**Background**

A start-up wants to learn what people will use a full-size humanoid robot for, in homes and in public buildings. The robot walks on two legs and works with two arms and hands. The start-up will lend the robots out and learn from them before it pays for a larger series, so the first units must reach users without long preparation. It plans 50 robots a year.

**Goals**

- Standing height 1.65 m and mass 75 kg.
- A payload of 3 kg in each hand.
- A reach of at least 700 mm from shoulder to fingertip.
- Steps on level indoor floors with both hands loaded, so that it stands on one foot at a time.
- 1.8 hours of running on a charge, at 450 W on average.

**Constraints**

- With its arms at its sides it passes a doorway 750 mm clear.
- The supply is 48 V nominal and never rises above 60 V, even when joints brake.
- A stop can be given on the robot and by radio. The robot must settle before its power goes, and the arms must not drop.
- It hangs from a hoist for set-up and repair.
- It works indoors, in the dry, among furniture and people. No cable may catch on anything.
- Building one robot should cost at most 110,000 euros, with at most 30,000 euros spent on tooling for the whole series.
- The maker is a small precision machine shop with two fitters. Its printer builds nothing larger than 340 x 340 x 380 mm.

# The design

**What one step and one full hand ask**

My parts add up to an estimated 84 kg, so I size for 90 kg with both hands full. On one foot that is 90 x 9.81 = 883 N. At the toe, 130 mm ahead of the ankle, it asks 115 N m of ankle pitch. At the foot's edge, 45 mm out, it asks 40 N m of roll. The hip stands 142 mm from the midline, so hip roll carries 125 N m. With the 415 mm shin leaning 25 degrees, the knee carries 883 x 0.175 = 155 N m. In a deep forward bend about 45 kg lies 0.4 m ahead of the hips, or 88 N m for each hip pitch.

With an arm straight out, 3 kg sits 0.78 m from the shoulder pitch axis and asks 23 N m. The arm, about 6 kg with its centre 0.4 m out, adds 24. Shoulder roll, 83 mm nearer the hand, needs 40 N m. Elbow and arm yaw need 18, and the wrist and forearm roll under 5. Hip yaw and waist yaw mainly accelerate.

**Twenty-nine axes from six drives**

Complete bought actuators would save fitting time, but 29 of them weigh on the price, and their lengths would set the widths of hip and shin. I buy motors, gear sets and bearings, and turn the housings in six sizes.

A knee at 12 rad/s through a 120 to 1 strain wave set would need 13,800 rpm from its motor. Through a 28.75 to 1 planetary set it needs 3,300. The legs therefore get planetary sets, and the slower arms strain wave sets. The waist has planetary sets too. The largest drive gives 4.3 x 28.75 x 0.87 = 108 N m continuously. Its peak is 300 N m at hip pitch and knee, and is held to 200 at hip roll. Hip roll's 125 N m lasts about half of each stride, or 88 N m rms.

**Hips that carry the leg**

The two pitch drives lie back to back between the pelvis side plates. Each turns a bracket with the roll drive behind and a pivot bearing in front, so the hip block is held at both ends. The yaw drive stands in that block.

Hanging the leg on the yaw drive's own 30 x 55 bearing would be simplest. Pitch and roll at their peaks make 360 N m together, which is 2 x 360 / 0.0425 = 17 kN on its roller circle. A separate 50 x 80 x 13 crossed roller bearing sees 11 kN and is rated at 21. The yaw drive then passes torque only.

**A knee driven from the thigh**

A drive on the knee axis needs no linkage. It would sit 414 mm below the hip pitch axis instead of 198, with about four times the inertia. I put it 216 mm higher and join it to the shin by equal 45 mm cranks and a link.

At either end of travel the link's lever is 45 x sin 22.5° = 17.2 mm, so 300 N m puts 17.4 kN on the pins. Both pins are steel, 16 mm thick and in double shear. Their two seats, 8.5 mm deep, see 64 MPa.

**Two motors for two axes**

One ankle drive peaks at about 100 N m, against 115 on the toe. Two drives in the shin, with rods to a heel post, share both axes and give 120 in pitch and 60 in roll with the foot near level. They also keep the drives off the foot.

The waist has the same problem. Both arms stretched with full hands ask 93 N m of pitch, and one drive gives 75 continuously. Two drives in the torso, cranking against the pedestal below, give 97, with 150 at the peak. Roll has 75 and 120.

Two small drives lie crosswise in the forearm and move the wrist through rods and rockers. The pair is rated at 10 N m.

**Arms that hold without power**

The shoulder drives give 0.5 x 120 x 0.7 = 42 N m continuously and 80 at the peak. Elbow and arm yaw give 21 and 40, and forearm roll 6 and 20. Shoulder, arm yaw and elbow drives have brakes. The shoulder's holds 0.5 x 120 = 60 N m, against 47.

The waist has solid stops instead, just past its travel: 93 degrees of yaw, 21.5 of roll, and 17 back and 41.5 forward in pitch.

**Frames cut, covers printed**

At 50 robots a year, moulds for the covers would use up the tooling money many times over. I print them in PA12 with walls of 2 to 2.5 mm. Chest and back are printed in halves and bonded, and the thigh shells lie aslant in the printer.

Most loaded links are milled from 7075-T6, which needs no tooling. The torso frame is laser-cut 6061 plate, 4 to 8 mm thick and screwed together, because a milled box would cost more. Shoulder yokes and elbow forks have curved outsides that would take long to mill. I have them investment cast in A356 and machine only their joint faces and holes. The dome is acrylic, formed over a tool.

**Power, stop and wires**

The battery holds 13 x 3.6 V x 19 Ah = 889 Wh. Hands, depth camera, two computers and safety relay are bought too. A chopper takes braking energy at 57 V.

A stop tells the motion computer to draw the arms in and crouch with the torso on its front stop. Two seconds later the contactor opens and the arm brakes close.

Fused branches run mostly inside the limbs and through the hollow drives, whose bores are 5 to 14 mm. Connector housings would not pass, so bare contacts go through and click in afterwards. Knees and elbows have loops that take up the bending.

**Building and opening it**

Each drive is built and closed on the bench. The pelvis comes first, then each hip, and the leg under it, whose thigh and shin are joined on the bench. Waist and torso frame follow, then the torso's shells with battery and dome, and last the arms. The chest panel and dome come off their magnets by hand. The battery slides out through the chest after four screws.

**Check against the brief**

The model that follows lacks the changes asked for below. No robot may go out before they are in.

- Height: met, 1,650 mm.
- Mass: missed, at an estimated 84 kg against 75. The drives and their steel gears are the price of the torque. Would the start-up accept 84 kg, plus what the added brakes, reserve supply and larger shoulder motors weigh?
- Payload: missed at full reach. The shoulder needs 47 N m against 42 continuous, so a straight arm holds 3 kg only briefly. At the upright waist, 93 N m against 97 is too close for estimates, so the arms are to be weighed. With the torso also leaning 40 degrees, the waist would need about 160 N m against its peak of 150. The motion computer must therefore bar every lean that overloads the waist, and the robot must bend its elbows or its hips instead. On a stop it must draw the arms in before the torso goes down to its front stop. The shoulder needs a motor of at least 47 / (120 x 0.7) = 0.56 N m and a gear released for it. The motor's stack grows from 10 to about 11.2 mm, but only 1 mm is free before the brake, so the drive's layout is to be worked out.
- Reach: met, 795 mm from the shoulder roll axis against 700.
- Stepping: the peak torques suffice at the postures worked above. Knee and ankle then exceed their continuous ratings, so their rms load over a stride is to be worked out and their heating tested, as is balance. The ankle's peak bears 120 / (9.81 x 0.13) = 94 kg on the toe, which leaves 4 kg for the brakes, reserve supply and larger shoulder motors. The robot is to be weighed with both hands full, and if it is heavier it must keep its weight back from the toe. The ankle cannot tilt fully in pitch and roll at once.
- Running time: 889 / 450 = 1.98 h at nominal capacity, against 1.8. To be tested.
- Doorway: met, 637 mm over the arms against 750.
- Voltage: not shown. The chopper is set to 57 V. It takes 57 x 30 = 1.7 kW, but one knee at 300 N m and 12 rad/s returns up to 3.6. For a full battery, braking must be limited or the chopper enlarged. To be tested in hard braking.
- Stop: a button on the back and a radio receiver give it. Settling and holding are missed, and to be tested once the brakes, hip stops and reserve supply are in. Forearm roll and wrists have no brakes, so a loaded hand can sag. The legs have none either, and a sudden battery failure would let them fold. The forearm roll, wrist, knee and ankle drives need brakes. Hip pitch needs a solid front stop for the crouch to rest on, because cables fill the 18 mm between its two drives. With both feet down, hip roll and yaw are then held too. A reserve supply must carry the robot into its crouch if the battery fails. The place and angle of the hip stops, the sizes of brakes and supply, and the length that the drives gain, are to be worked out.
- Hoist: two posts carry 412 N each. To be load-tested.
- Cables: missed, and to be tested through all travels once they are covered. Most run inside, but short lengths lie open at the waist, hips, knees, elbows and wrists, where they can catch. Each needs a flexible cover that shuts the cable in and leaves it the slack for bending. How the covers are held and how they fold is to be worked out.
- People: not shown. Joints and waist cranks can pinch, and the robot can fall on someone. Guards and limits of speed and force are to be worked out.
- Printer: met, by splitting and slanting the shells. The rear thigh shell stands about 376 mm high of 380, and the back hatch is about 322 wide of 340.
- Cost and tooling: not costed. Quotes must show at most 110,000 euros a robot and 30,000 of tooling. Shared drive sizes, cut plates and printed covers serve both. The tooling is mainly for the castings and the dome.
- Two fitters: not shown. They face 50 x 29 = 1,450 drives a year. Their hours and the first units' date are to be worked out.

The shoulder, arm yaw and elbow gears' ratings and the forearm roll's peak exceed what catalogues give such short sets, and the 6 mm brakes are thinner than catalogue ones. Both need a supplier's release.

design.py (build123d, millimetres) builds the pieces and their assembly, and ends with product, the parts list, where each made piece names the folder of its shop programs. Its other words: bodies: what moves as one, the first standing still; joins: how the copies of a body hold; joints: a tree, each at 0 in the pose drawn; loops: pins that close a linkage; couples: gears, screws, belts and cables; cables: drawn only; order: each copy with the way it comes from, and how far; show: about six seconds of the product at work; yearly: how many are made in a year; spec: the ratings, loads, sizes and flows of such a product; drives: what moves each axis; tools: tool points with their payload; balances: it walks, flies, swims or balances; tolerances: datums, sizes and fits that matter, by piece. Part 1 of 6:

FILE: design.py
"""Full-size bipedal humanoid: 29 driven body axes and two bought six-drive hands. It faces -y; its left side is +x."""

import math
from collections import defaultdict
from dataclasses import dataclass
from functools import cache

from build123d import *


# ---------------------------------------------------------------- skeleton
HEIGHT = 1650
LEG_X, ARM_Y = 142, 5
ANKLE_Z, KNEE_Z, KNEE_DRIVE_Z, HIP_ROLL_Z, HIP_PITCH_Z = 53, 468, 684, 868, 882
DECK_Z, WAIST_Z, FLOOR_Z = 999, 1105, 1212
SHOULDER_X, SHOULDER_Z = 212, 1472  # output face and axis of the pitch drive
ARM_X, ARM_Z, ARM_SEAM_Z = 273, 1389, 1257
FOREARM_X, ELBOW_Z, FOREARM_SEAM_Z, ROCKER_Z, WRIST_Z = 263, 1113, 1003, 868, 820

# ---------------------------------------------------------------- skin
WALL, ARM_WALL = 2.5, 2
ASLANT = {"Thigh shell front": Rot(30, 0, 0), "Thigh shell rear": Rot(25, 0, 0)}
# Torso: twelve guide lines of points (x, y, z) from the midline out to the shoulder, from under the front hem up over the top and down the back
TORSO = [
    [(0, -63, 1150), (55, -63, 1150), (112, -63, 1150), (141, -58, 1150), (149, -25, 1195), (155, -18, 1300), (164, -18, 1385), (190, -19, 1421)],
    [(0, -104, 1245), (55, -104, 1245), (112, -103, 1245), (139, -96, 1245), (147, -68, 1270), (151, -48, 1335), (160, -39, 1398), (187, -37, 1436)],
    [(0, -149, 1350), (52, -149, 1350), (106, -146, 1346), (134, -135, 1338), (142, -102, 1345), (147, -70, 1385), (158, -50, 1430), (185, -44, 1461)],
    [(0, -165, 1423), (45, -164, 1423), (88, -159, 1418), (116, -145, 1408), (132, -112, 1412), (143, -76, 1442), (159, -51, 1470), (185, -41, 1488)],
    [(0, -116, 1475), (36, -115, 1475), (72, -111, 1474), (100, -101, 1473), (121, -82, 1478), (140, -58, 1492), (160, -37, 1505), (185, -25, 1511)],
    [(0, -50, 1516), (30, -50, 1516), (60, -48, 1516), (88, -43, 1517), (113, -32, 1520), (137, -19, 1522), (160, -7, 1524), (185, 1, 1522)],
    [(0, 25, 1541), (30, 25, 1541), (60, 25, 1540), (88, 26, 1537), (113, 28, 1533), (137, 30, 1528), (160, 30, 1523), (185, 29, 1518)],
    [(0, 115, 1520), (34, 115, 1520), (68, 113, 1517), (98, 108, 1511), (121, 98, 1504), (141, 82, 1498), (161, 64, 1496), (185, 52, 1496)],
    [(0, 160, 1425), (45, 160, 1425), (90, 158, 1423), (125, 154, 1420), (147, 138, 1420), (158, 106, 1430), (166, 74, 1448), (187, 57, 1464)],
    [(0, 150, 1285), (52, 150, 1285), (104, 148, 1285), (137, 143, 1288), (152, 122, 1305), (159, 88, 1355), (167, 60, 1405), (189, 48, 1438)],
    [(0, 136, 1150), (52, 136, 1150), (104, 135, 1150), (135, 128, 1155), (149, 88, 1200), (157, 54, 1302), (166, 35, 1383), (191, 29, 1421)],
    [(0, 35, 1090), (55, 35, 1090), (112, 35, 1090), (143, 35, 1100), (149, 30, 1170), (156, 17, 1288), (166, 8, 1377), (192, 5, 1416)],
]
SHOULDER_D = 94
HEM = ((-200, 1176), (200, 1222))  # the plane of the torso's lower edge (y, z)
PANEL_HALF, PANEL_TOP, PANEL_R = 131, 1405, 72
RIM_Y, RIM_Z, RIM_TILT = 5, 1550, 31  # middle and slope of the dome's rim
# Rows: height, x from and to, y from and to, fullness (2 is an ellipse). The dome is measured from the rim.
DOME = [(2, -86, 86, -106, 118, 3), (24, -82, 82, -90, 113, 3), (45, -74, 74, -72, 104, 3), (62, -63, 63, -52, 88, 2.8), (74, -47, 47, -28, 70, 2.6), (80, -28, 28, -4, 50, 2.3), (82.5, -8, 8, 16, 32, 2)]
# Collar: oval rings that flare from the rim down into the shoulders: height, slope, droop at front and back, half width, front, back, fullness
COLLAR = [(1506, 3, 38, 168, -96, 124, 1.8), (1526, 13, 24, 132, -101, 126, 2.1), (1534, 21, 12, 109, -105, 124, 2.6), (1541, 27, 3, 97, -108, 122, 2.9), (RIM_Z, RIM_TILT, 0, 89, -109, 121, 3)]
HOOD = [(1572, -66, 66, -42, 62, 3), (1595, -60, 60, -34, 60, 2.8), (1612, -46, 46, -20, 54, 2.6), (1622, -28, 28, -2, 42, 2.3), (1625, -10, 10, 12, 28, 2)]
DRUM_D, DRUM_HALF, NECK_D, NECK_Z, NECK_BAND = 195, 66, 156, 997, 14
PELVIS_NECK = [(925, -58, 58, -80, 80, 4), (948, -64, 64, -80, 80, 3.6), (966, -68, 68, -78, 78, 2.8), (977, -70, 70, -77, 77, 2.2), (990, -73, 73, -77, 77, 2)]
ARM_R, ARM_FLAT = 45.5, 38
UPPER_ARM = [(-131.5, -45.5, 45.5, -45.5, 45.5, 2.3), (-85, -45.5, 45.5, -45.5, 45.5, 2.4), (-50, -45.5, 45.5, -45, 45, 2.9), (-20, -45.5, 45.5, -44, 44, 5), (10, -45.5, 45.5, -44, 44, 7), (50, -45.5, 45.5, -44, 44, 7)]
LOWER_ARM = [(-40, -37, 38, -31, 36, 8), (0, -37, 38, -31, 36, 8), (25, -35, 44, -31, 36, 6), (50, -34.5, 52, -31.4, 36.4, 3.3), (76, -35, 55, -43.5, 44, 2.4), (100, -35.5, 55.5, -45.5, 45.5, 2.3), (143.5, -35.5, 55.5, -45.5, 45.5, 2.3)]
ELBOW_R, FOREARM_D = 37, 72
ELBOW_FORK = [(-110, -36, 36, -36, 36, 2), (-72, -36, 36, -36, 36, 2), (-52, -36.5, 36.5, -39, 39, 2.3), (-30, -37.5, 37.5, -44, 44, 4), (-5, -39, 39, -45, 45, 8), (40, -39, 39, -45, 45, 8)]
YOKE_END, YOKE_END_D = 86, 65
YOKE = [(-1, 47, 47, 0), (45, 40.5, 39, -22), (105, 32, 24, -52)]  # x, top, half width of the crown, height at which the flat cheeks begin
# Faceted rows: height, x from and to, y front and back, front facet from and to, side flats from and to, share of each side that is rounded
THIGH = [
    (405, -58, 55, -70, 52, -40, 38, -52, 44, 0.15), (470, -58, 55, -78, 52, -40, 38, -56, 44, 0.15), (519, -60, 56, -85, 54, -38, 37, -56, 44, 0.15),
    (573, -68, 57, -93, 58, -35, 32, -54, 44, 0.13), (630, -72, 59, -99, 82, -32, 27, -64, 68, 0.12), (684, -73, 60, -102, 98, -30, 23, -76, 86, 0.12),
    (722, -73, 60, -98, 94, -22, 14, -68, 77, 0.14), (758, -72, 59, -84, 80, -16, 9, -38, 46, 0.22), (777, -62, 55, -71, 67, -15, 10, -26, 26, 0.34),
    (794, -51, 47, -55, 53, -16, 13, -20, 20, 0.44), (812, -44, 43, -44, 44, -18, 18, -18, 18, 0.46), (826, -43, 43, -43, 43, -18, 18, -18, 18, 0.46),
]
SHIN = [
    (22, -40, 40, -26, 40, -33, 33, -18, 32, 0.3), (53, -41.5, 41.5, -32, 40, -33, 33, -22, 32, 0.3), (82, -40, 40, -45, 40, -29, 29, -30, 32, 0.3),
    (107, -32, 32, -55, 40, -23, 23, -40, 32, 0.3), (143, -22, 22, -60, 40, -16, 16, -52, 32, 0.3), (215, -20.5, 20.5, -62, 40, -15, 15, -55, 32, 0.3),
    (323, -23.5, 23.5, -66, 40, -16, 16, -58, 32, 0.32), (394, -29.5, 29.5, -73, 40, -17, 17, -60, 32, 0.38), (435, -35, 35, -78, 40, -19, 19, -60, 32, 0.42),
    (470, -37.5, 37.5, -82, 40, -21, 21, -62, 32, 0.42), (515, -36, 36, -79, 40, -22, 22, -60, 32, 0.42),
]
PALM = [(-123.5, -9, 16, -36, 38, 4), (-113, -13, 19, -40, 42, 4), (-80, -15, 20, -40, 42, 4), (-48, -13, 20, -37, 38, 3.5), (-39, -14, 18, -30, 30, 3), (-33, -17, 19, -23, 23, 2.2), (-20, -25, 25, -26, 26, 2), (-12, -26.5, 26.5, -26.5, 26.5, 2), (0, -26.5, 26.5, -26.5, 26.5, 2)]
THUMB = [(-88, -4, 4, -4, 5, 2.2), (-82, -7, 7, -8, 8, 2.6), (-68, -8, 8, -11, 8, 2.9), (-57, -9, 9, -14, 8, 3), (-46, -10, 10, -16, 9, 3.2), (-20, -9.5, 9.5, -14, 12, 4), (5, -7, 7, -8, 8, 4)]
SEAM, PALM_SEAMS, THUMB_SEAMS = 0.8, (-12, -39), (-46, -57, -68)

# ---------------------------------------------------------------- fits and fasteners
LEAD_IN, PLAY, PRESS = 0.3, 0.04, 0.03
CLEARANCE = {2: 2.4, 2.5: 2.9, 3: 3.4, 4: 4.5, 5: 5.5, 6: 6.6, 8: 9}  # ISO 273 medium
COUNTERBORE = {2: 4.3, 2.5: 4.9, 3: 6.2, 4: 7.6, 5: 9.1, 6: 10.8}
CAP_HEAD = {2: 3.8, 2.5: 4.5, 3: 5.5, 4: 7, 5: 8.5, 6: 10, 8: 13}  # ISO 4762
BUTTON_HEAD, SUNK_HEAD = 1.9, 2.24  # ISO 7380 and ISO 10642, in thread diameters
TAPPING_D, TAPPING_PILOT, BOSS_D = 2.9, 2.3, 9
CABLE_BEND = 3.2  # in diameters


def polar(radius, angle, centre=(0, 0)):
    return centre[0] + radius * math.cos(math.radians(angle)), centre[1] + radius * math.sin(math.radians(angle))


def grid(us, vs):
    return [(u, v) for u in us for v in vs]


# ---------------------------------------------------------------- drive modules
@dataclass(frozen=True)
class Bolts:
    """A circle of screws."""
    pcd: float
    size: float
    angles: tuple

    @property
    def points(self):
        return [polar(self.pcd / 2, a) for a in self.angles]


def spaced(pcd, size, count, start=0):
    return Bolts(pcd, size, tuple(start + 360 * k / count for k in range(count)))


@dataclass(frozen=True)
class Motor:
    od: float
    stack: float
    length: float  # over the end windings
    gap_d: float
    bore: float
    rim: float
    torque: float
    peak: float
    grams: tuple  # stator, rotor

    coil_r = property(lambda m: (m.gap_d + 2.6 + m.od - 2 * m.rim) / 4)


@dataclass(frozen=True)
class Dowels(Bolts):
    """A circle of dowels, which stand proud of the face that they are pressed into."""
    length: float
    proud: float


@dataclass(frozen=True)
class Gears:
    """A 3K planetary set: the sun drives stepped planets, whose large step rolls in the fixed ring and whose small step turns the output ring."""
    module: float
    sun: int
    large: int
    small: int
    planets: int = 6

    fixed = property(lambda g: g.sun + 2 * g.large)
    output = property(lambda g: g.sun + g.large + g.small)
    ratio = property(lambda g: round((1 + g.fixed / g.sun) / (1 - g.fixed * g.small / (g.output * g.large)), 2))


@dataclass(frozen=True)
class Drive:
    """One size of module. Its axis is z, its housing's front face z = 0, and depths count backward from there."""
    key: str
    od: float
    length: float
    head_d: float  # output flange
    head: float
    bearing: tuple  # crossed roller: bore, outside, width
    rotor_bearing: tuple
    tube: tuple  # cable tube: outside, bore
    motor: Motor
    ratio: float
    gear_d: float
    ring_d: float
    gear_grams: tuple  # fixed, output, input
    outputs: tuple
    pins: Dowels  # clock the link on the flange
    hub_bolts: Bolts
    ring_bolts: Bolts
    cover_bolts: Bolts
    front_bolts: Bolts = None
    rear_bolts: Bolts = None
    cup: float = 0  # length of the strain wave set; 0 for a planetary
    tail_bearing: tuple = None
    brake: float = 0  # thickness
    gears: Gears = None
    front_pins: Dowels = None

    shoulder_d = property(lambda d: round(0.7 * d.bearing[0] + 0.3 * d.bearing[1]))
    lip_d = property(lambda d: d.bearing[0] + d.bearing[1] - d.shoulder_d)
    gear_at = property(lambda d: LIP + d.bearing[2])
    hub_at = property(lambda d: d.gear_at - (0 if d.cup else d.hub_bolts.size))  # a planetary set's hub is piloted in the flange
    hub_d = property(lambda d: d.hub_bolts.pcd + d.hub_bolts.size + 3)
    web_at = property(lambda d: d.gear_at + d.cup)
    board_at = property(lambda d: d.length - COVER_FLOOR - BOARD_ROOM - BOARD_T)
    hub_end = property(lambda d: d.board_at - 2.5)
    stack_at = property(lambda d: d.hub_end + 4 * (d.motor.gap_d > BOARD_D) - (d.motor.length + d.motor.stack) / 2)
    rotor_at = property(lambda d: d.stack_at - 2)
    rotor_end = property(lambda d: d.stack_at + d.motor.stack + (2 if d.cup else 1))
    end_at = property(lambda d: d.length - COVER_T)
    hub_pins = property(lambda d: Bolts(d.hub_bolts.pcd, max(d.hub_bolts.size, 2.5), tuple(angle + 45 for angle in d.hub_bolts.angles)))
    outlet_turns = property(lambda d: (0,) if d.cup else (10, 0, -10))  # grommets for 48 V, 0 V and CAN; the arm's sizes have all three in one
    board_bolts = property(lambda d: spaced(d.motor.od - 5.6, 2, 2, 90) if d.cup else BOARD_BOLTS)


LIP, WEB, RING_T, COVER_T, COVER_FLOOR, BOARD_ROOM, BOARD_T, MAGNET_T = 2, 6, 2.5, 3.5, 2, 3.4, 1.6, 1
BOARD_D, BOARD_BORE, BOARD_BOLTS = 70, 19, spaced(64, 2, 3, 90)
# Two-track nonius pole rings of the planetary sizes, 0.3 from their heads: 64 pole pairs of 1.28 on the rotor, 32 of 1.5 on the output. Such a field dies away within the 3 mm between them.
ROTOR_RING, OUTPUT_RING_D, RING_SEAT = (41, 56), 35, 0.3
ROTOR_HEAD_R, OUTPUT_HEAD_R = sum(ROTOR_RING) / 4, 13.5
BRIDGES, BRIDGE_R, GAP_PAD = (180, 270, 0), 21, (20, 10, 1.25)  # three half bridges, each cooled through a pad on the cover
SUN_KEY, MESH_GAP, CASE_LIP = (3, 1), 0.3, 0.8  # width and height of the sun's two keys; gears are drawn that far short of their pitch circles
OUTLET_D, OUTLET_BACK = 5.5, 8.5
FLUTES, FLUTE_LENGTH = Bolts(96, 10, (22.5, 90, 157.5, 202.5, 337.5)), 22  # between the screws at the rear of the leg size's housing
SHRINK, PIN_PRESS = 0.06, 0.02  # interference of hubs, sockets and large pins; of small pins
HUB_PIN_PLAY = 0.1  # of the dowels in a reducer's hub, which retaining compound fills
# 28.75, 66 and 31.7 to 1; the case-hardened teeth bear 220, 540 and 290 MPa at the root at rated torque, and 610, 720 and 860 at the peak
HIP_GEARS, WAIST_GEARS, LEG_GEARS = Gears(0.8, 28, 23, 19), Gears(0.5, 42, 18, 17), Gears(0.5, 37, 17, 15)
HIP_DRIVE = Drive("A", 126, 59, 75, 7, (70, 86, 8), (20, 27, 4), (17, 14), Motor(115, 25, 38, 87, 72, 2.8, 4.3, 12, (919, 367)), HIP_GEARS.ratio, 66, 106, (330, 245, 32),
                  (spaced(56, 6, 8, 22.5),), Dowels(56, 6, (0, 180), 12, 5), spaced(36, 5, 4, 45), spaced(96, 4, 16), spaced(120.5, 2.5, 6),
                  front_bolts=spaced(114, 5, 10), tail_bearing=(30, 42, 7), gears=HIP_GEARS)
WAIST_DRIVE = Drive("B", 100, 51.5, 68, 8, (40, 65, 10), (20, 27, 4), (17, 14), Motor(85, 13, 24, 63, 51, 2.2, 1.4, 4.2, (300, 120)), WAIST_GEARS.ratio, 46, 80, (145, 90, 17),
                    (spaced(56, 5, 8, 22.5),), Dowels(56, 5, (0, 180), 12, 5), spaced(28, 4, 4), spaced(72.5, 3, 20, 9), spaced(92.5, 2.5, 8, 22.5),
                    front_bolts=spaced(86, 5, 6), tail_bearing=(30, 37, 4), gears=WAIST_GEARS)
LEG_DRIVE = Drive("C", 90, 51.5, 60, 8, (30, 55, 10), (17, 23, 4), (12, 10), Motor(76, 14, 24, 57, 46, 2, 1.2, 3.6, (250, 105)), LEG_GEARS.ratio, 41, 71, (115, 60, 26),
                  (spaced(48, 5, 6),), Dowels(48, 6, (90, 270), 12, 5), spaced(21, 3, 4, 45), spaced(63, 3, 12, 15), Bolts(83, 2, (68, 112, 248, 292)),
                  front_bolts=spaced(77, 4, 6, 30), rear_bolts=Bolts(83, 3, (0, 45, 135, 180, 225, 315)), tail_bearing=(25, 32, 4), gears=LEG_GEARS)
SHOULDER_DRIVE = Drive("D", 78, 65, 72, 6, (30, 55, 10), (17, 26, 5), (12, 10), Motor(60, 10, 19, 43, 33, 1.8, 0.5, 1.5, (130, 55)), 120, 50, 70, (130, 35, 70),
                       (spaced(46, 4, 6), spaced(63, 4, 6, 30)), Dowels(63, 4, (0, 180), 10, 6), spaced(21, 3, 4, 45), spaced(63, 3, 8), Bolts(69, 2, (30, 150)),
                       rear_bolts=spaced(69, 4, 6), cup=14, tail_bearing=(12, 21, 5), brake=6)
ELBOW_DRIVE = Drive("E", 66, 58.5, 42, 5, (25, 41, 8), (15, 24, 5), (10, 8), Motor(50, 8, 16, 35, 26, 1.6, 0.25, 0.75, (78, 34)), 120, 43, 60, (90, 25, 45),
                    (spaced(34, 3, 8, 22.5),), Dowels(34, 3, (0, 180), 8, 4.5), spaced(18, 2.5, 4, 45), spaced(54, 3, 4, 45), Bolts(57, 2, (30, 150)),
                    rear_bolts=spaced(57, 3, 6), cup=12.5, tail_bearing=(10, 19, 5), brake=6)
WRIST_DRIVE = Drive("F", 46, 45.5, 32, 4.5, (20, 31, 5), (10, 15, 4), (7, 5), Motor(38, 6, 12, 24, 17, 1.5, 0.1, 0.32, (38, 14)), 100, 28, 41, (38, 12, 14),
                    (spaced(27, 2.5, 4, 45),), Dowels(27, 2.5, (90, 270), 8, 4), spaced(13.5, 2, 4), spaced(36, 2, 8, 22.5), spaced(42, 2, 2),
                    front_bolts=spaced(40, 2.5, 4, 45), cup=10, tail_bearing=(7, 11, 3), front_pins=Dowels(40, 2.5, (0, 180), 8, 3))


# ---------------------------------------------------------------- linkages
@dataclass(frozen=True)
class RodEnd:
    """A male rod end whose necked ball tilts 35 degrees."""
    thread: float
    bolt: float
    ball: float
    neck: float
    half: float  # half the length over the ball's necks
    eye: float
    width: float
    shoulder: float  # ball's centre to the face of the jam nut
    stud: float
    rod_d: float
    grams: tuple


BIG_END = RodEnd(8, 8, 18, 10.5, 9, 24, 6, 21, 10, 10, (24, 17))
BALL_RACE_D = 22  # of the waist links' spherical bearings, which have the same ball
SMALL_END = RodEnd(4, 4, 10, 6, 5, 13, 3, 10.5, 6, 6, (3.5, 3.5))

# ---------------------------------------------------------------- pelvis and legs
PELVIS_HALF, PITCH_FACE, PELVIS_PCDS, RIB_ANGLES = 58, 68, (176, 154), (330, 180, 240, 300)
HIP_BASE, HIP_FRONT, HIP_REAR, HIP_FLOOR = -56, -62, 62, -28  # bracket's base, cheeks' outer faces, yaw drive's seat
CHEEK_T, PIVOT_BEARING, PIVOT_BOLTS, RETAINER_BOLTS = 8, (20, 32, 7), spaced(13, 3, 4), spaced(39, 2.5, 6)
HIP_EDGE_BOLTS, HIP_EDGE_PINS = grid((56,), (-18, 0, 18, 66)), grid((56,), (-9, 41))
# The leg hangs in a bearing of its own under the yaw drive: C0 21 kN on a circle of 64 bears 670 N m, against 360 of pitch and roll at their peaks
YAW_BEARING, YAW_TOP, YAW_SHOULDERS, YAW_LIP, YAW_CLAMP_BOLTS = (50, 80, 13), -43, (59, 71), 3.5, spaced(35, 6, 4)
YAW_COLLAR_D, YAW_COLLAR_TOP, YAW_COLLAR_BOLTS = 93, -35, spaced(86.5, 3, 12, 15)
YAW_BOTTOM, YAW_PLATE_TOP, YAW_BORE = YAW_TOP - YAW_BEARING[2], HIP_FLOOR - LEG_DRIVE.head - 0.3, 20
KNEE_RISE, SHIN_LENGTH = KNEE_DRIVE_Z - KNEE_Z, KNEE_Z - ANKLE_Z
KNEE_FACE, THIGH_FACE, EAR_IN, EAR_OUT, KNEE_HUB = 3, 8, 43, 52, 20
KNEE_CRANK, KNEE_LEAN, KNEE_LINK_T, KNEE_EYE_R = 45, 22.5, 11, 17  # parallelogram
KNEE_SHAFT, CRANK_PIN, KNEE_CAP_BOLTS = 20, 16, spaced(64, 3, 8, 22.5)
THIGH_TOP_BOLTS, THIGH_SPACER_BOLTS = grid((-31, -11, 11, 31), (291,)), grid((-12, 12), (130,))
THIGH_TOP_PINS, SPACER_SPIGOT, KNEE_CHEEK_PINS = grid((-21, 21), (291,)), (10, 3), Dowels(33, 6, (0, 180), 24, 12)
CLEVIS_IN, CLEVIS_OUT, PIN_SEAT, CRANK_WEB = KNEE_HUB + KNEE_LINK_T + 2, EAR_IN - 1, 8.5, (-12, 10, -15, 15)  # the outer cheeks of crank and shin
ANKLE_DRIVES_Z, ANKLE_SEAT, ANKLE_CRANK, ANKLE_DROOP, ANKLE_BALL_Y = (266, 164), -21, 46, 9, 59
HEEL_BALL = Vector(27, 59, -8)
ANKLE_PIN, ANKLE_FORK, FOOT_TOP, SOLE_T = 12, 24, -35, 3
ANKLE_CAP_BOLTS, DRIVE_CAP_BOLTS = spaced(30, 2, 12), Bolts(64, 2.5, (38, 142, 218, 322))

# ---------------------------------------------------------------- waist and torso
WAIST_MOTOR, WAIST_TIP, WAIST_ANCHOR = (56, 54), (-62, 12), (-88, -57)
WAIST_FACE, WAIST_BALL_X, WAIST_TIP_T, WAIST_BEARING = 84, 59, 12, (30, 42, 7)
UPRIGHT_FRONT, UPRIGHT_REAR, UPRIGHT_T, LUG_OUT, WAIST_MOUTH = -76, 49, 14, 45, 24
WAIST_LIP, WAIST_BORE, WAIST_CAP_BOLTS = 2, 18, spaced(24, 3, 6)  # the roll bearings' shoulders, and the cap that clamps the shaft's stack
WAIST_SPAN = UPRIGHT_REAR - UPRIGHT_FRONT - 2 * (UPRIGHT_T - WAIST_LIP - WAIST_BEARING[2])  # over both bearings
YAW_STOP, ROLL_STOP, PITCH_STOPS = 93, 21.5, (-17, 41.5)  # the waist has no brakes, and rests on these without power
YAW_LUG_R, YAW_LUG_D, YAW_LUG_ARC, YAW_LUG_H = 42.5, 8, 10, 6  # on the deck, in a groove under the pedestal
KEEL_GAP, KEEL_TIP, KEEL_FRONT, JAW_TOP, JAW_END = 16, 36, -51, -25, -37  # the cross's keel swings between two jaws of the pedestal
UPRIGHT_R, STOP_BLOCK_T, STOP_BLOCK_BOLTS, YOKE_ROOF, YOKE_WEB = 28, 14, grid((0,), (30, 56)), 72, 68
FLOOR, FLOOR_T, FRAME_IN, FRAME_OUT, FRAME_BACK, SHELF = FLOOR_Z - WAIST_Z, 6, 133, 141, 80, 300
CAMERA_Y, CAMERA_Z, CAMERA_W, CAMERA_H, CAMERA_DEPTH = -46, 1557 - WAIST_Z, 124, 29, 26


@dataclass(frozen=True)
class FuseBoard:
    """A distribution board: rows of fused outlets down its left and right edges, each row as (amperes, CAN bus)."""
    rows: tuple
    middle: int = 0  # amperes of one more outlet at the top
    width = 98
    pitch = 16
    holder = (-24, 3.7)  # from an outlet to the peg of its fuse holder

    height = property(lambda b: b.pitch * len(b.rows) + 34)
    holes = property(lambda b: grid((5 - b.width / 2, b.width / 2 - 5), (5 - b.height / 2, b.height / 2 - 5)))
    studs = property(lambda b: grid((16, 32), (b.height / 2 - 9,)))  # 48 V, 0 V
    top_outlet = property(lambda b: (-26, b.height / 2 - 9))
    signals = property(lambda b: grid((-30, -16, -4), (5 - b.height / 2,)))  # three CAN buses in; two of 12 V and CAN

    def outlet(self, row, side=1):
        return side * (self.width / 2 - 14), self.pitch * ((len(self.rows) - 1) / 2 - row)

    @property
    def branches(self):
        """Amperes, bus, place and side of each outlet."""
        rows = [(amperes, bus if bus == "trunk" else ("left", "right")[side < 0], self.outlet(row, side), side) for row, (amperes, bus) in enumerate(self.rows) for side in (1, -1)]
        return rows + [(self.middle, "trunk", self.top_outlet, -1)] * bool(self.middle)


OUTLET_PEGS = grid((-10.9, 10.9), (-2.3,))  # of a Mega-Fit 2 x 3 header
TORSO_FUSES = FuseBoard(((20, "trunk"), (10, "limb"), (10, "limb")))  # waist drive, shoulder pitch, rest of the arm
PELVIS_FUSES = FuseBoard(((40, "limb"), (30, "limb"), (20, "limb"), (30, "limb")), middle=20)  # knee and ankle, hip roll, hip yaw, hip pitch; waist yaw

# ---------------------------------------------------------------- arms
CHEEK_IN, CHEEK_OUT, CHEEK_R = 39, 45, 41
ELBOW_FRONT, ELBOW_REAR, ELBOW_CHEEK = -32, 37, 4.5
ARM_BEARING, ARM_PIVOT_BOLTS = (10, 15, 4), spaced(19, 2.5, 3, 90)
FOREARM_FLAT, FOREARM_END, WRIST_DRIVES_Z, WRIST_FACE = 31, 78, (151, 104), 25
WRIST_CRANK, ROCKER_IN, ROCKER_OUT, WRIST_PIN = 18, 23.5, 36, 4
FORK_BOLTS, HAND_BOLTS, HAND_FACE = grid((-23.5, 23.5), (-22, 22)), Bolts(44, 3, (35, 145, 215, 325)), -30
KNUCKLE, FINGERS_Y, THUMB_ROOT, THUMB_SPLAY = (4, -131), (-28, -9, 10, 29), Vector(-25, -30, -46), 6


# ================================================================ sketches and features
ADD, CUT, KEEP = Mode.ADD, Mode.SUBTRACT, Mode.INTERSECT
X, Y, Z = Vector(1, 0, 0), Vector(0, 1, 0), Vector(0, 0, 1)
AXES = {"x": X, "y": Y, "z": Z}


def across(axis, at):
    """The sketch plane square to an axis: (y, z) across x, (x, z) across y, (x, y) across z."""
    return {"x": Plane.YZ.offset(at), "y": Plane.XZ.offset(-at), "z": Plane.XY.offset(at)}[axis]


def spot(axis, at, point):
    return across(axis, at).from_local_coords(tuple(point))


def both(*half):
    """The corners of one half of an outline, followed by their mirror images."""
    return [*half, *((-p[0], *p[1:]) for p in reversed(half) if p[0])]


def disc(d, *centres):
    with BuildSketch() as sketch:
        with Locations(*(centres or [(0, 0)])):
            Circle(d / 2)
    return sketch.sketch


def outline(*corners):
    """A polygon through (u, v) or (u, v, corner radius)."""
    points, ends = [Vector(c[0], c[1]) for c in corners], []
    with BuildSketch() as sketch:
        with BuildLine():
            for k, (corner, p) in enumerate(zip(corners, points)):
                if len(corner) == 2:
                    ends.append((p, p))
                    continue
                a, b = (points[k - 1] - p).normalized(), (points[(k + 1) % len(points)] - p).normalized()
                half = math.radians(a.get_angle(b)) / 2
                ends.append((p + a * (corner[2] / math.tan(half)), p + b * (corner[2] / math.tan(half))))
                ThreePointArc(ends[-1][0], p + (a + b).normalized() * (corner[2] / math.sin(half) - corner[2]), ends[-1][1])
            for k in range(len(ends)):
                Line(ends[k - 1][1], ends[k][0])
        make_face()
    return sketch.sketch


def oblong(u0, u1, v0, v1, radius=0):
    with BuildSketch() as sketch:
        with Locations(((u0 + u1) / 2, (v0 + v1) / 2)):
            RectangleRounded(abs(u1 - u0), abs(v1 - v0), radius) if radius else Rectangle(abs(u1 - u0), abs(v1 - v0))
    return sketch.sketch


def belt(*wheels):
    """The outline of a belt laid anticlockwise round circles (u, v, radius); a negative radius is a hollow, 0 a corner."""
    runs = []
    for (u, v, r), (u2, v2, r2) in zip(wheels, wheels[1:] + wheels[:1]):
        normal = math.degrees(math.atan2(v2 - v, u2 - u) - math.acos((r - r2) / math.hypot(u2 - u, v2 - v)))
        runs.append((polar(r, normal, (u, v)), polar(r2, normal, (u2, v2)), normal))
    with BuildSketch() as sketch:
        with BuildLine():
            for k, (u, v, r) in enumerate(wheels):
                Line(*runs[k][:2])
                if r:
                    wrap = (runs[k][2] - runs[k - 1][2]) % 360 - 360 * (r < 0)
                    ThreePointArc(runs[k - 1][1], polar(r, runs[k - 1][2] + wrap / 2, (u, v)), runs[k][0])
        make_face()
    return sketch.sketch


def front_slot(radius, half_angle, width):
    """A slot along an arc about the origin, centred on -y."""
    with BuildSketch() as sketch:
        SlotArc(Edge.make_circle(radius, start_angle=270 - half_angle, end_angle=270 + half_angle), width)
    return sketch.sketch


def root(first, second, level, radius):
    """The wheels of a belt for a lug whose two flanks run with fillets into a face."""
    s = math.copysign(radius, first - second)
    return (first + s, level - s, -radius), (first + 1.2 * s, level, 0), ((first + second) / 2, level + s / 2, 0), (second - 1.2 * s, level, 0), (second - s, level - s, -radius)


def pad(sketch, axis, start, end, mode=ADD):
    """Extrudes a sketch along an axis, from one coordinate to another."""
    return extrude((across(axis, start) * sketch).faces(), amount=abs(end - start), dir=AXES[axis] * math.copysign(1, end - start), mode=mode)


def turn(*corners, axis="z", centre=(0, 0), mode=ADD):
    """Revolves a profile of (diameter, place along the axis) or (diameter, place, chamfer)."""
    points, broken = [Vector(c[0] / 2, c[1]) for c in corners], []
    for k, (corner, p) in enumerate(zip(corners, points)):
        broken += [p] if len(corner) == 2 else [p + (q - p).normalized() * corner[2] for q in (points[k - 1], points[(k + 1) % len(points)])]
    origin, out = spot(axis, 0, centre), Y if axis == "x" else X
    with BuildSketch(Plane(origin, out, out.cross(AXES[axis]))) as profile:
        with BuildLine():
            Polyline(*broken, close=True)
        make_face()
    revolve(profile.sketch.faces(), Axis(origin, AXES[axis]), mode=mode)


def bore(d, points, axis, start, end):
    """Plain holes; one at a thread's major diameter is tapped."""
    pad(disc(d, *points), axis, start, end, CUT)


def screw_holes(size, points, axis, start, end, sink=0):
    """Clearance holes from start to end; sink is the depth of a counterbore, or "cone"."""
    way = math.copysign(1, end - start)
    bore(CLEARANCE[size], points, axis, start, end)
    if sink == "cone":
        top = SUNK_HEAD * size
        for point in points:
            turn((0, start), (top, start), (size, start + way * (top - size) / 2), (0, start + way * (top - size) / 2), axis=axis, centre=point, mode=CUT)
    elif sink:
        bore(COUNTERBORE[size], points, axis, start, start + way * sink)


def seat(d, point, axis, start, end):
    """A bearing seat or pilot bore with its lead-in."""
    way = math.copysign(LEAD_IN, end - start)
    turn((0, start), (d + 2 * LEAD_IN, start), (d, start + way), (d, end), (0, end), axis=axis, centre=point, mode=CUT)


def dowel_holes(size, points, axis, start, end):
    """Reamed to slide over dowels."""
    bore(size + PIN_PRESS, points, axis, start, end)


def along(origin, way):
    """A frame whose z points the given way; its x is the first axis of the sketch plane across it."""
    way = Vector(way).normalized()
    first = Y if abs(way.X) > 0.9 else X
    return Plane(origin, first - way * first.dot(way), way).location


def axis_of(frame):
    return frame.z_axis.direction


def shifted(points, by):
    return [(u + by[0], v + by[1]) for u, v in points]


def facing(origin, out, outlet):
    """A drive's frame: the middle of its front face, the way its output points and the side on which its lead leaves."""
    return Plane(origin, out.cross(outlet), out).location


def pattern(frame, bolts, axis):
    """Where a drive's screws fall in the sketch plane across an axis."""
    return [tuple(across(axis, 0).to_local_coords((frame * Pos(*point)).position))[:2] for point in bolts.points]


def handed(part, right):
    """Handed pieces are drawn for the left side, and mirrored for the right."""
    if not right:
        return part
    with BuildPart() as piece:
        mirror(part, Plane.YZ)
    return piece.part


def aslant(name, part):
    """Long shells are built as they lie in the powder bed, 340 x 340 x 380."""
    with BuildPart() as piece:
        add(ASLANT[name] * part)
    return piece.part


# ================================================================ lofted skin
def eased(rows, count):
    """Rows at even steps, on curves that pass through the given ones without overshooting."""
    steps = [math.hypot(b[0] - a[0], max(abs(v - u) for u, v in zip(a[1:], b[1:])) / 2) for a, b in zip(rows, rows[1:])]
    rates = [[(v - u) / h for u, v in zip(a, b)] for a, b, h in zip(rows, rows[1:], steps)]
    slopes = [rates[0], *([2 * p * q / (p + q) if p * q > 0 else 0 for p, q in zip(a, b)] for a, b in zip(rates, rates[1:])), rates[-1]]
    out = []
    for i in range(count):
        s, k = i * sum(steps) / (count - 1), 0
        while k < len(steps) - 1 and s > steps[k]:
            s, k = s - steps[k], k + 1
        t, h = s / steps[k], steps[k]
        out.append([(1 + 2 * t) * (1 - t) ** 2 * a + t * (1 - t) ** 2 * h * p + t * t * (3 - 2 * t) * b + t * t * (t - 1) * h * q for a, b, p, q in zip(rows[k], rows[k + 1], slopes[k], slopes[k + 1])])
    return out


def inset(rings, wall, axis):
    """Rings of points moved into the body by one wall, square to its surface; the end rings stay in their planes."""
    if not wall:
        return rings
    out = []
    for k, ring in enumerate(rings):
        before, after, moved = rings[max(k - 1, 0)], rings[min(k + 1, len(rings) - 1)], []
        for i, p in enumerate(ring):
            normal = (ring[(i + 1) % len(ring)] - ring[i - 1]).cross(after[i] - before[i]).normalized()
            if k in (0, len(rings) - 1):
                normal = (normal - axis * normal.dot(axis)).normalized()
            moved.append(p - normal * wall)
        out.append(moved)
    return out


def faired(line):
    """Points on the smooth curve that a guide line controls."""
    return [line[0], *((a + b * 4 + c) / 6 for a, b, c in zip(line, line[1:], line[2:])), line[-1]]


def through(rings):
    return Solid.make_loft([Wire([Edge.make_spline(ring, periodic=True, parameters=list(range(len(ring) + 1)))]) for ring in rings])


def oval_ring(z, x0, x1, y0, y1, fullness, count=24):
    ring = []
    for k in range(count):
        c, s = polar(1, 97 + 360 * k / count)
        reach = (abs(c) ** fullness + abs(s) ** fullness) ** (-1 / fullness)
        ring.append(Vector((x0 + x1 + (x1 - x0) * c * reach) / 2, (y0 + y1 + (y1 - y0) * s * reach) / 2, z))
    return ring


def oval_body(rows, wall=0, count=12, crown=False):
    """A smooth body through oval rows; with wall, the room inside it, open at both ends unless it has a crown."""
    rings = inset([oval_ring(*row) for row in eased(rows, count)], wall, Z)
    if wall:
        rings[0] = [p - Z * 0.2 for p in rings[0]]
        rings[-1] = [p + Z * (-wall if crown else 0.2) for p in rings[-1]]
    return through(rings)


def faceted_body(rows, wall=0, count=22):
    """A body of eight-sided sections with rounded creases; with wall, the room inside it."""
    rows, wires = eased(rows, count), []
    for k, (z, *sides, a, b, c, d, share) in enumerate(rows):
        before, after = rows[max(k - 1, 0)], rows[min(k + 1, count - 1)]
        x0, x1, y0, y1 = (side + (-1) ** i * wall * math.hypot(1, (after[i + 1] - before[i + 1]) / (after[0] - before[0])) for i, side in enumerate(sides))
        a, b, c, d = a + wall / 2, b - wall / 2, c + wall / 2, d - wall / 2
        z += 0.2 * bool(wall) * ((k == count - 1) - (k == 0))
        corners = [Vector(x, y, z) for x, y in ((a, y0), (b, y0), (x1, c), (x1, d), (b, y1), (a, y1), (x0, d), (x0, c))]
        ends = [[p + (q - p).normalized() * share * 60 * math.tanh((q - p).length / 60) for q in (corners[i - 1], corners[(i + 1) % 8])] for i, p in enumerate(corners)]
        wires.append(Wire([edge for i, p in enumerate(corners) for edge in (Edge.make_line(ends[i - 1][1], ends[i][0]), Edge.make_bezier(ends[i][0], p, ends[i][1]))]))
    return Solid.make_loft(wires)


RIM = Pos(0, RIM_Y, RIM_Z - WAIST_Z) * Rot(RIM_TILT, 0, 0)


@cache
def torso_skin(wall=0):
    """Chest, back and shoulders in one loft, and the collar that rises to the dome; the origin is the waist cross."""
    lines = [[*(Vector(p) for p in line), spot("x", SHOULDER_X - 1, polar(SHOULDER_D / 2, 240 - 30 * k, (ARM_Y, SHOULDER_Z)))] for k, line in enumerate(TORSO)]
    lines = [faired([Vector(-p.X, p.Y, p.Z) for p in line[:0:-1]] + line) for line in reversed(lines)]
    rings = inset([[p - Z * WAIST_Z for p in ring] for ring in zip(*lines)], wall, X)
    collar = inset([[(Pos(0, RIM_Y, z - WAIST_Z) * Rot(slope, 0, 0) * Pos(p)).position - Z * droop * (p.Y / 120) ** 2 for p in oval_ring(0, -half, half, *rest)] for z, slope, droop, half, *rest in COLLAR], wall, RIM.z_axis.direction)
    if wall:
        rings[0], rings[-1] = [p - X * 0.2 for p in rings[0]], [p + X * 0.2 for p in rings[-1]]
        collar[-1] = [p - RIM.z_axis.direction * wall for p in collar[-1]]
    collar.insert(0, [Vector(p.X, p.Y, SHOULDER_Z - WAIST_Z - 12) for p in collar[0]])
    with BuildPart() as skin:
        add(through(rings))
        add(through(collar))
    return skin.part


@cache
def pelvis_skin(wall=0):
    """The drum about the hip pitch axis, its neck with a band at the top, and the box at its back."""
    with BuildPart() as skin:
        pad(disc(DRUM_D - 2 * wall), "x", -DRUM_HALF - 8 * wall, DRUM_HALF + 8 * wall)
        add(Pos(0, 0, -HIP_PITCH_Z) * oval_body(PELVIS_NECK, wall))
        pad(disc(NECK_D - 2 * wall), "z", NECK_Z - NECK_BAND - HIP_PITCH_Z + wall, NECK_Z - HIP_PITCH_Z + wall)
        pad(oblong(40, 122 - wall, -10 + wall, 96 - wall, 14 - wall), "x", -57 + wall, 57 - wall)
    return skin.part


@cache
def thigh_skin(wall=0):
    """The origin is the knee axis."""
    with BuildPart() as skin:
        add(Pos(0, 0, -KNEE_Z) * faceted_body(THIGH, wall))
        pad(belt((-8, 4, 60 - wall), (150, 380, 0), (-170, 380, 0)), "x", -90, 90, KEEP)
    return skin.part


@cache
def shin_skin(wall=0):
    """The origin is the ankle cross."""
    knee = KNEE_Z - ANKLE_Z
    with BuildPart() as skin:
        add(Pos(0, 0, -ANKLE_Z) * faceted_body(SHIN, wall, 26))
        pad(belt((0, 0, 25 - wall), (35, 200, 0), (35, 480, 0), (-120, 480, 0), (-120, 150, 0)), "x", -50, 50, KEEP)
        pad(outline(*both((50, -40), (50, knee - 20), (35 - wall, knee + 40 - wall, 14 - wall))), "y", -100, 50, KEEP)
    return skin.part


@cache
def upper_arm_skin(wall=0):
    """The origin is the shoulder roll axis."""
    with BuildPart() as skin:
        add(oval_body(UPPER_ARM, wall))
        pad(belt((0, 0, ARM_R - 0.5 - wall), (-70, -140, 0), (70, -140, 0)), "y", -50, 50, KEEP)
    return skin.part


@cache
def lower_arm_skin(wall=0):
    """The half of the upper arm that turns with the yaw drive; the origin is the elbow axis."""
    with BuildPart() as skin:
        add(oval_body(LOWER_ARM, wall))
        pad(belt((0, 0, ELBOW_R - 1.5 - wall), (130, 150, 0), (-60, 150, 0)), "y", -50, 50, KEEP)
    return skin.part


@cache
def yoke_skin():
    """A cone about the pitch axis that runs down into two round cheeks; the origin is the pitch drive's output face."""
    wires = []
    for x, top, crown, flank in YOKE:
        quarters = [[Vector(x, 0, top), Vector(x, s * 0.55 * crown, top), Vector(x, s * crown, top - 0.4 * crown), Vector(x, s * CHEEK_OUT, flank + 6), Vector(x, s * CHEEK_OUT, flank - 8)] for s in (1, -1)]
        feet = [Vector(x, s * CHEEK_OUT, -130) for s in (1, -1)]
        wires.append(Wire([Edge.make_bezier(*quarters[0]), Edge.make_line(quarters[0][-1], feet[0]), Edge.make_line(*feet), Edge.make_line(feet[1], quarters[1][-1]), Edge.make_bezier(*quarters[1][::-1])]))
    with BuildPart() as skin:
        add(Solid.make_loft(wires))
        pad(belt((ARM_X - SHOULDER_X, ARM_Z - SHOULDER_Z, CHEEK_R), (114, -21, -40), (77, 60, 0), (-5, 60, 0), (-5, -20, 0)), "y", -50, 50, KEEP)
        turn((0, -1), (SHOULDER_D - 6, -1), (YOKE_END_D, YOKE_END, 1.5), (0, YOKE_END), axis="x")
    return skin.part


@cache
def elbow_fork_skin():
    with BuildPart() as skin:
        add(oval_body(ELBOW_FORK))
        pad(belt((0, 0, ELBOW_R), (-55, -115, 0), (55, -115, 0)), "y", ELBOW_FRONT - ELBOW_CHEEK, ELBOW_REAR + ELBOW_CHEEK, KEEP)
    return skin.part


@cache
def thigh_cover_skin(wall=0):
    """The teardrop on the outside of the thigh; the origin is the knee axis."""
    rise = KNEE_DRIVE_Z - KNEE_Z
    with BuildPart() as skin:
        loft([(across("x", x) * belt((-10, -3, 51 - wall - shrink), (0, rise, 88 - wall - shrink))).face() for x, shrink in ((50 - wall, 0), (68, 2), (81, 12))])
        pad(outline((56 - wall, -70), (65 - wall, -70), (68 - wall, 55, 300), (79.5 - wall, 180, 300), (79 - wall, 320), (61 - wall, 320), (61 - wall, 200), (56.5 - wall, 40)), "y", -100, 100, KEEP)
    return skin.part


@cache
def hollow(skin, wall):
    with BuildPart() as shell:
        add(skin())
        add(skin(wall), mode=CUT)
    return shell.part


def posts(skin, wall, points, axis, start, end, d=BOSS_D):
    """Bosses that grow out of a shell's wall."""
    with BuildPart() as bosses:
        pad(disc(d, *points), axis, start, end)
        add(skin(wall / 2), mode=KEEP)
    return bosses.part


def half_shell(skin, wall, rear, bosses, split=0):
    """The front or rear half of a shell; screws from behind draw the two together."""
    way = 1 if rear else -1
    with BuildPart() as half:
        add(hollow(skin, wall))
        pad(oblong(-300, 300, -300, 600), "y", split, split - way * 300, CUT)
        add(posts(skin, wall, bosses, "y", split, split + way * 200))
        if rear:
            bore(CLEARANCE[3], bosses, "y", split, split + 3)
            bore(COUNTERBORE[3], bosses, "y", split + 3, split + 250)
        else:
            bore(TAPPING_PILOT, bosses, "y", split, split - 8)
    return half.part


# ================================================================ standard parts
def make_screw(standard, size, length):
    tip = [(0, -length), (size, -length, 0.1 * size)]
    with BuildPart() as screw:
        if standard == "ISO4762":
            top = size
            turn(*tip, (size, 0), (CAP_HEAD[size], 0), (CAP_HEAD[size], top), (0, top))
        elif standard == "ISO10642":
            top = 0
            turn(*tip, (size, -size * (SUNK_HEAD - 1) / 2), (SUNK_HEAD * size, 0), (0, 0))
        else:
            top = 0.55 * size if standard == "ISO7380" else 0.8 * size
            turn(*tip, (size, 0), (BUTTON_HEAD * size, 0), (BUTTON_HEAD * size, 0.3 * top), (size, top), (0, top))
        with BuildSketch(Plane.XY.offset(top)):
            RegularPolygon(0.38 * size, 6)
        extrude(amount=-0.4 * size, mode=CUT)
    return screw.part


def make_ring(inside, outside, width):
    """A bearing ring, seal, magnet ring or dowel, standing on z = 0."""
    with BuildPart() as ring:
        turn((inside, 0), (outside, 0), (outside, width), (inside, width))
    return ring.part


def make_seal(shaft, housing, width):
    """Drawn free: rim and lip are squeezed by an eighth of the section."""
    squeeze = round((housing - shaft) / 14, 1)
    with BuildPart() as seal:
        turn((shaft + 1, 0), (housing + squeeze, 0), (housing + squeeze, width), (shaft - squeeze, width), (shaft - squeeze, width - 0.4))
    return seal.part


def make_bush(inside, flange, length):
    with BuildPart() as bush:
        turn((inside + PLAY, -length), (inside + 2, -length), (inside + 2, 0), (flange, 0), (flange, 0.95), (inside + PLAY, 0.95))
    return bush.part


def make_rod_end(end):
    """The ball's bore is z; the stud points along x."""
    with BuildPart() as eye:
        turn((0, -end.width / 2), (end.eye, -end.width / 2, end.width / 6), (end.eye, end.width / 2, end.width / 6), (0, end.width / 2))
        pad(disc(0.9 * end.thread), "x", 0, end.shoulder)
        for s in (1, -1):  # faced on both sides, to clear the screw's head
            pad(disc(end.eye + 1), "z", s * end.width / 2, s * end.thread, CUT)
        pad(disc(end.thread), "x", end.shoulder, end.shoulder + end.stud)
        with BuildSketch(Plane.YZ.offset(end.shoulder)):
            RegularPolygon(end.thread, 6)
        extrude(amount=-0.6 * end.thread)
        Sphere(end.ball / 2 + 0.03, mode=CUT)
    return eye.part


def make_ball(end):
    with BuildPart() as ball:
        Sphere(end.ball / 2)
        Cylinder(end.neck / 2, 2 * end.half)
        Cylinder(end.bolt / 2 + 0.03, 2 * end.half, mode=CUT)
    return ball.part


def make_ball_race():
    with BuildPart() as race:
        Cylinder(BALL_RACE_D / 2, BIG_END.width)
        Sphere(BIG_END.ball / 2 + 0.03, mode=CUT)
    return race.part


def make_rod(end, centres):
    """A push rod, tapped at both ends, for the given distance between ball centres."""
    length = centres - 2 * end.shoulder
    with BuildPart() as rod:
        turn((0, 0), (end.rod_d, 0, 0.4), (end.rod_d, length, 0.4), (0, length))
        bore(end.thread, [(0, 0)], "z", 0, end.stud + 1)
        bore(end.thread, [(0, 0)], "z", length, length - end.stud - 1)
    return rod.part


# ================================================================ drive modules
def tapped(bolts, start, depth):
    bore(bolts.size, bolts.points, "z", start, start + depth)


def outlet_mouth(d, angle):
    return Rot(0, 0, angle) * along((0, 0.2 - d.od / 2, OUTLET_BACK - d.length), -Y)


def make_drive_housing(d):
    """Planetary sizes take everything from the rear; strain wave sizes have a web, and a nose for the output bearing."""
    windings = d.motor.od - 2 * d.motor.rim + 1
    rear = [(windings, -d.stack_at), (d.motor.od + PLAY, -d.stack_at), (d.motor.od + PLAY, -d.end_at, LEAD_IN), (d.od, -d.end_at, LEAD_IN)]
    with BuildPart() as housing:
        if d.cup:
            front, (_, seat_d, seat_w) = d.gear_at + 1.1, d.rotor_bearing
            turn((d.od, -front, LEAD_IN), (d.ring_d + PLAY, -front, LEAD_IN), (d.ring_d + PLAY, -d.web_at), (seat_d, -d.web_at, LEAD_IN), (seat_d, -d.web_at - seat_w),
                 (seat_d - 2, -d.web_at - seat_w), (seat_d - 2, -d.web_at - WEB), (windings, -d.web_at - WEB), *rear)
            tapped(d.ring_bolts, -d.web_at, -d.ring_bolts.size * 2.1)
            if d.brake:
                screw_holes(2, brake_bolts(d).points, "z", -d.web_at, -d.web_at - WEB, 2.5)
        else:
            turn((d.od, 0, 0.5), (d.lip_d, 0, LEAD_IN), (d.lip_d, -LIP), (d.bearing[1], -LIP), (d.bearing[1], -d.gear_at, LEAD_IN),
                 (d.ring_d + PLAY, -d.gear_at), (d.ring_d + PLAY, -d.gear_at - RING_T), (windings, -d.gear_at - RING_T - 2), *rear)
            tapped(d.ring_bolts, -d.gear_at, 6)
            tapped(d.front_bolts, 0, -8.3)
        tapped(d.cover_bolts, -d.end_at, 5.5)
        if d.rear_bolts:
            tapped(d.rear_bolts, -d.end_at, 8.5)
        if d is LEG_DRIVE:
            bore(FLUTES.size, FLUTES.points, "z", -d.end_at, FLUTE_LENGTH - d.end_at)
        for angle in d.outlet_turns:
            extrude((outlet_mouth(d, angle) * Pos(0, 0, 1) * disc(OUTLET_D)).faces(), amount=(d.motor.od - d.od) / 2 - 2, mode=CUT)
    return housing.part


def make_drive_nose(d):
    with BuildPart() as nose:
        turn((d.od, 0, 0.5), (d.lip_d, 0, LEAD_IN), (d.lip_d, -LIP), (d.bearing[1], -LIP), (d.bearing[1], -d.gear_at, LEAD_IN),
             (d.ring_d + PLAY, -d.gear_at), (d.ring_d + PLAY, -d.gear_at - 1), (d.od, -d.gear_at - 1, LEAD_IN))
        screw_holes(d.ring_bolts.size, d.ring_bolts.points, "z", 0, -d.gear_at, nose_screw(d)[1])
        if d.front_bolts:
            tapped(d.front_bolts, 0, -5.6)
            bore(d.front_pins.size - PIN_PRESS, d.front_pins.points, "z", 0, d.front_pins.proud - d.front_pins.length)
    return nose.part


def nose_screw(d):
    """Length of the screws through nose and circular spline, and how deep their heads sit."""
    length = 25 if d.ring_bolts.size == 3 else 16
    return length, d.web_at + 1.5 * d.ring_bolts.size - length + 1 * (d.web_at < 24 and length == 25)

def hub_screw(d):
    """Length of the screws from the flange into the reducer, and how deep their heads sit."""
    grip = d.head + d.hub_at + hub_thread(d) - 0.5
    length = max(n for n in (12, 16, 20) if n <= grip - d.hub_bolts.size)
    return length, grip - length


def hub_thread(d):
    return d.hub_bolts.size + 1.5


def brake_bolts(d):
    return spaced(d.motor.gap_d - 4, 2, 2)


def make_output_flange(d):
    with BuildPart() as flange:
        neck = [(d.head_d, 0.5), (d.shoulder_d, 0.5)] if d.head_d > d.shoulder_d else []
        pilot = [] if d.cup else [(d.hub_d + PLAY, -d.gear_at, LEAD_IN), (d.hub_d + PLAY, -d.hub_at)]
        turn((d.tube[0] + PLAY, d.head, 0.5), (d.head_d, d.head, LEAD_IN), *neck, (d.shoulder_d, -LIP), (d.bearing[0], -LIP), (d.bearing[0], -d.gear_at, LEAD_IN),
             *pilot, (d.tube[0] + PLAY, -d.hub_at, LEAD_IN))
        for bolts in d.outputs:
            tapped(bolts, d.head, 0.5 - d.head if neck else -11)
        bore(d.pins.size - PIN_PRESS, d.pins.points, "z", d.head, 0.5 if neck else d.head + d.pins.proud - d.pins.length)
        screw_holes(d.hub_bolts.size, d.hub_bolts.points, "z", d.head, -d.gear_at, hub_screw(d)[1])
        bore(d.hub_pins.size - PIN_PRESS, d.hub_pins.points, "z", d.head, -d.gear_at)
    return flange.part


def make_cable_tube(d):
    with BuildPart() as tube:
        turn((d.tube[1], 0), (d.tube[0], 0), (d.tube[0], 0.5 - d.length), (d.tube[1], 0.5 - d.length))
    return tube.part


def planet_span(d):
    """Depths at which the planets begin, step up and end, between the rotor's two bearings."""
    start, end = d.hub_at + hub_thread(d) + 0.5 + d.rotor_bearing[2], d.hub_end - 3.5 - CASE_LIP - d.tail_bearing[2]
    return start, (start + end) / 2, end


def make_reducer_case(d):
    """The ring gear case of a planetary set, or the circular spline."""
    clamp_d, top = d.lip_d, -d.gear_at
    with BuildPart() as case:
        if d.cup:
            turn((clamp_d, top), (d.ring_d, top), (d.ring_d, -d.web_at), (d.gear_d + 0.6, -d.web_at), (d.gear_d + 0.6, top - 1.5), (clamp_d, top - 1.5))
        else:
            (_, step, end), (_, seat_d, seat_w), teeth_d = planet_span(d), d.tail_bearing, d.gears.module * d.gears.fixed + MESH_GAP
            back = -end - seat_w
            turn((clamp_d, top), (d.ring_d, top), (d.ring_d, top - RING_T), (d.bearing[1], top - RING_T), (d.bearing[1], top - 5), (d.gear_d, top - 5), (d.gear_d, back - CASE_LIP),
                 (seat_d - 2, back - CASE_LIP), (seat_d - 2, back), (seat_d, back), (seat_d, -end), (teeth_d, -end), (teeth_d, -step), (d.gear_d - 2, -step), (d.gear_d - 2, top - 2), (clamp_d, top - 2))
        screw_holes(d.ring_bolts.size, d.ring_bolts.points, "z", top, top - (d.cup or RING_T))
    return case.part


def make_reducer_output(d):
    """The output ring gear, or the flexspline."""
    top, hole = -d.gear_at, d.tube[0] + PLAY
    with BuildPart() as output:
        if d.cup:
            turn((hole, top), (d.shoulder_d, top), (d.shoulder_d, top - 2), (d.gear_d, top - 2), (d.gear_d, 0.5 - d.web_at), (d.gear_d - 1, 0.5 - d.web_at),
                 (d.gear_d - 1, top - 2.6), (d.shoulder_d, top - 2.6), (d.shoulder_d, top - hub_thread(d)), (hole, top - hub_thread(d)))
        else:
            (start, step, _), (_, seat_d, seat_w), teeth_d = planet_span(d), d.rotor_bearing, d.gears.module * d.gears.output + MESH_GAP
            turn((hole, -d.hub_at), (d.hub_d, -d.hub_at), (d.hub_d, top), (d.shoulder_d, top), (d.shoulder_d, top - 1.5), (d.gear_d - 2.4, top - 1.5), (d.gear_d - 2.4, MESH_GAP - step),
                 (teeth_d, MESH_GAP - step), (teeth_d, -start), (seat_d, -start), (seat_d, seat_w - start), (seat_d - 2, seat_w - start), (seat_d - 2, seat_w + 0.3 - start), (hole, seat_w + 0.3 - start))
        tapped(d.hub_bolts, -d.hub_at, -hub_thread(d) - 0.5)
        bore(d.hub_pins.size + HUB_PIN_PLAY, d.hub_pins.points, "z", -d.hub_at, -d.hub_at - hub_thread(d))
    return output.part


def make_planets(d):
    """The stepped planets in their cage."""
    (start, step, end), g = planet_span(d), d.gears
    axles = spaced(g.module * (g.sun + g.large), 0, g.planets, 90).points
    with BuildPart() as planets:
        pad(disc(g.module * g.output - 1) - disc(d.rotor_bearing[1]), "z", -start, -start - 0.6)
        pad(disc(g.module * g.small, *axles), "z", -start - MESH_GAP, -step)
        pad(disc(g.module * g.large, *axles), "z", -step, MESH_GAP - end)
    return planets.part


def sun_keys(d, play=0):
    reach, half = d.rotor_bearing[0] / 2 + SUN_KEY[1] + 5 * play, SUN_KEY[0] / 2 + play
    return oblong(-reach, reach, -half, half)


def make_reducer_input(d):
    """The hollow sun shaft, or the wave generator."""
    shaft_d, _, width = d.rotor_bearing
    with BuildPart() as piece:
        if d.cup:
            front = -d.gear_at - hub_thread(d) - 0.6
            turn((shaft_d - SHRINK, front), (d.gear_d - 1.4, front), (d.gear_d - 1.4, 0.6 - d.web_at), (shaft_d + 1.5, 0.6 - d.web_at), (shaft_d + 1.5, -d.web_at), (shaft_d - SHRINK, -d.web_at))
        else:
            (start, _, end), hole, teeth_d, tail = planet_span(d), d.tube[0] + 0.8, d.gears.module * d.gears.sun - MESH_GAP, RING_SEAT - d.hub_end
            turn((hole, width - start), (shaft_d, width - start), (shaft_d, -start), (teeth_d, -start), (teeth_d, -end), (shaft_d + PRESS, -end), (shaft_d + PRESS, tail, LEAD_IN), (hole, tail))
            pad(sun_keys(d) - disc(hole + 1), "z", -end, tail + 0.5)
    return piece.part
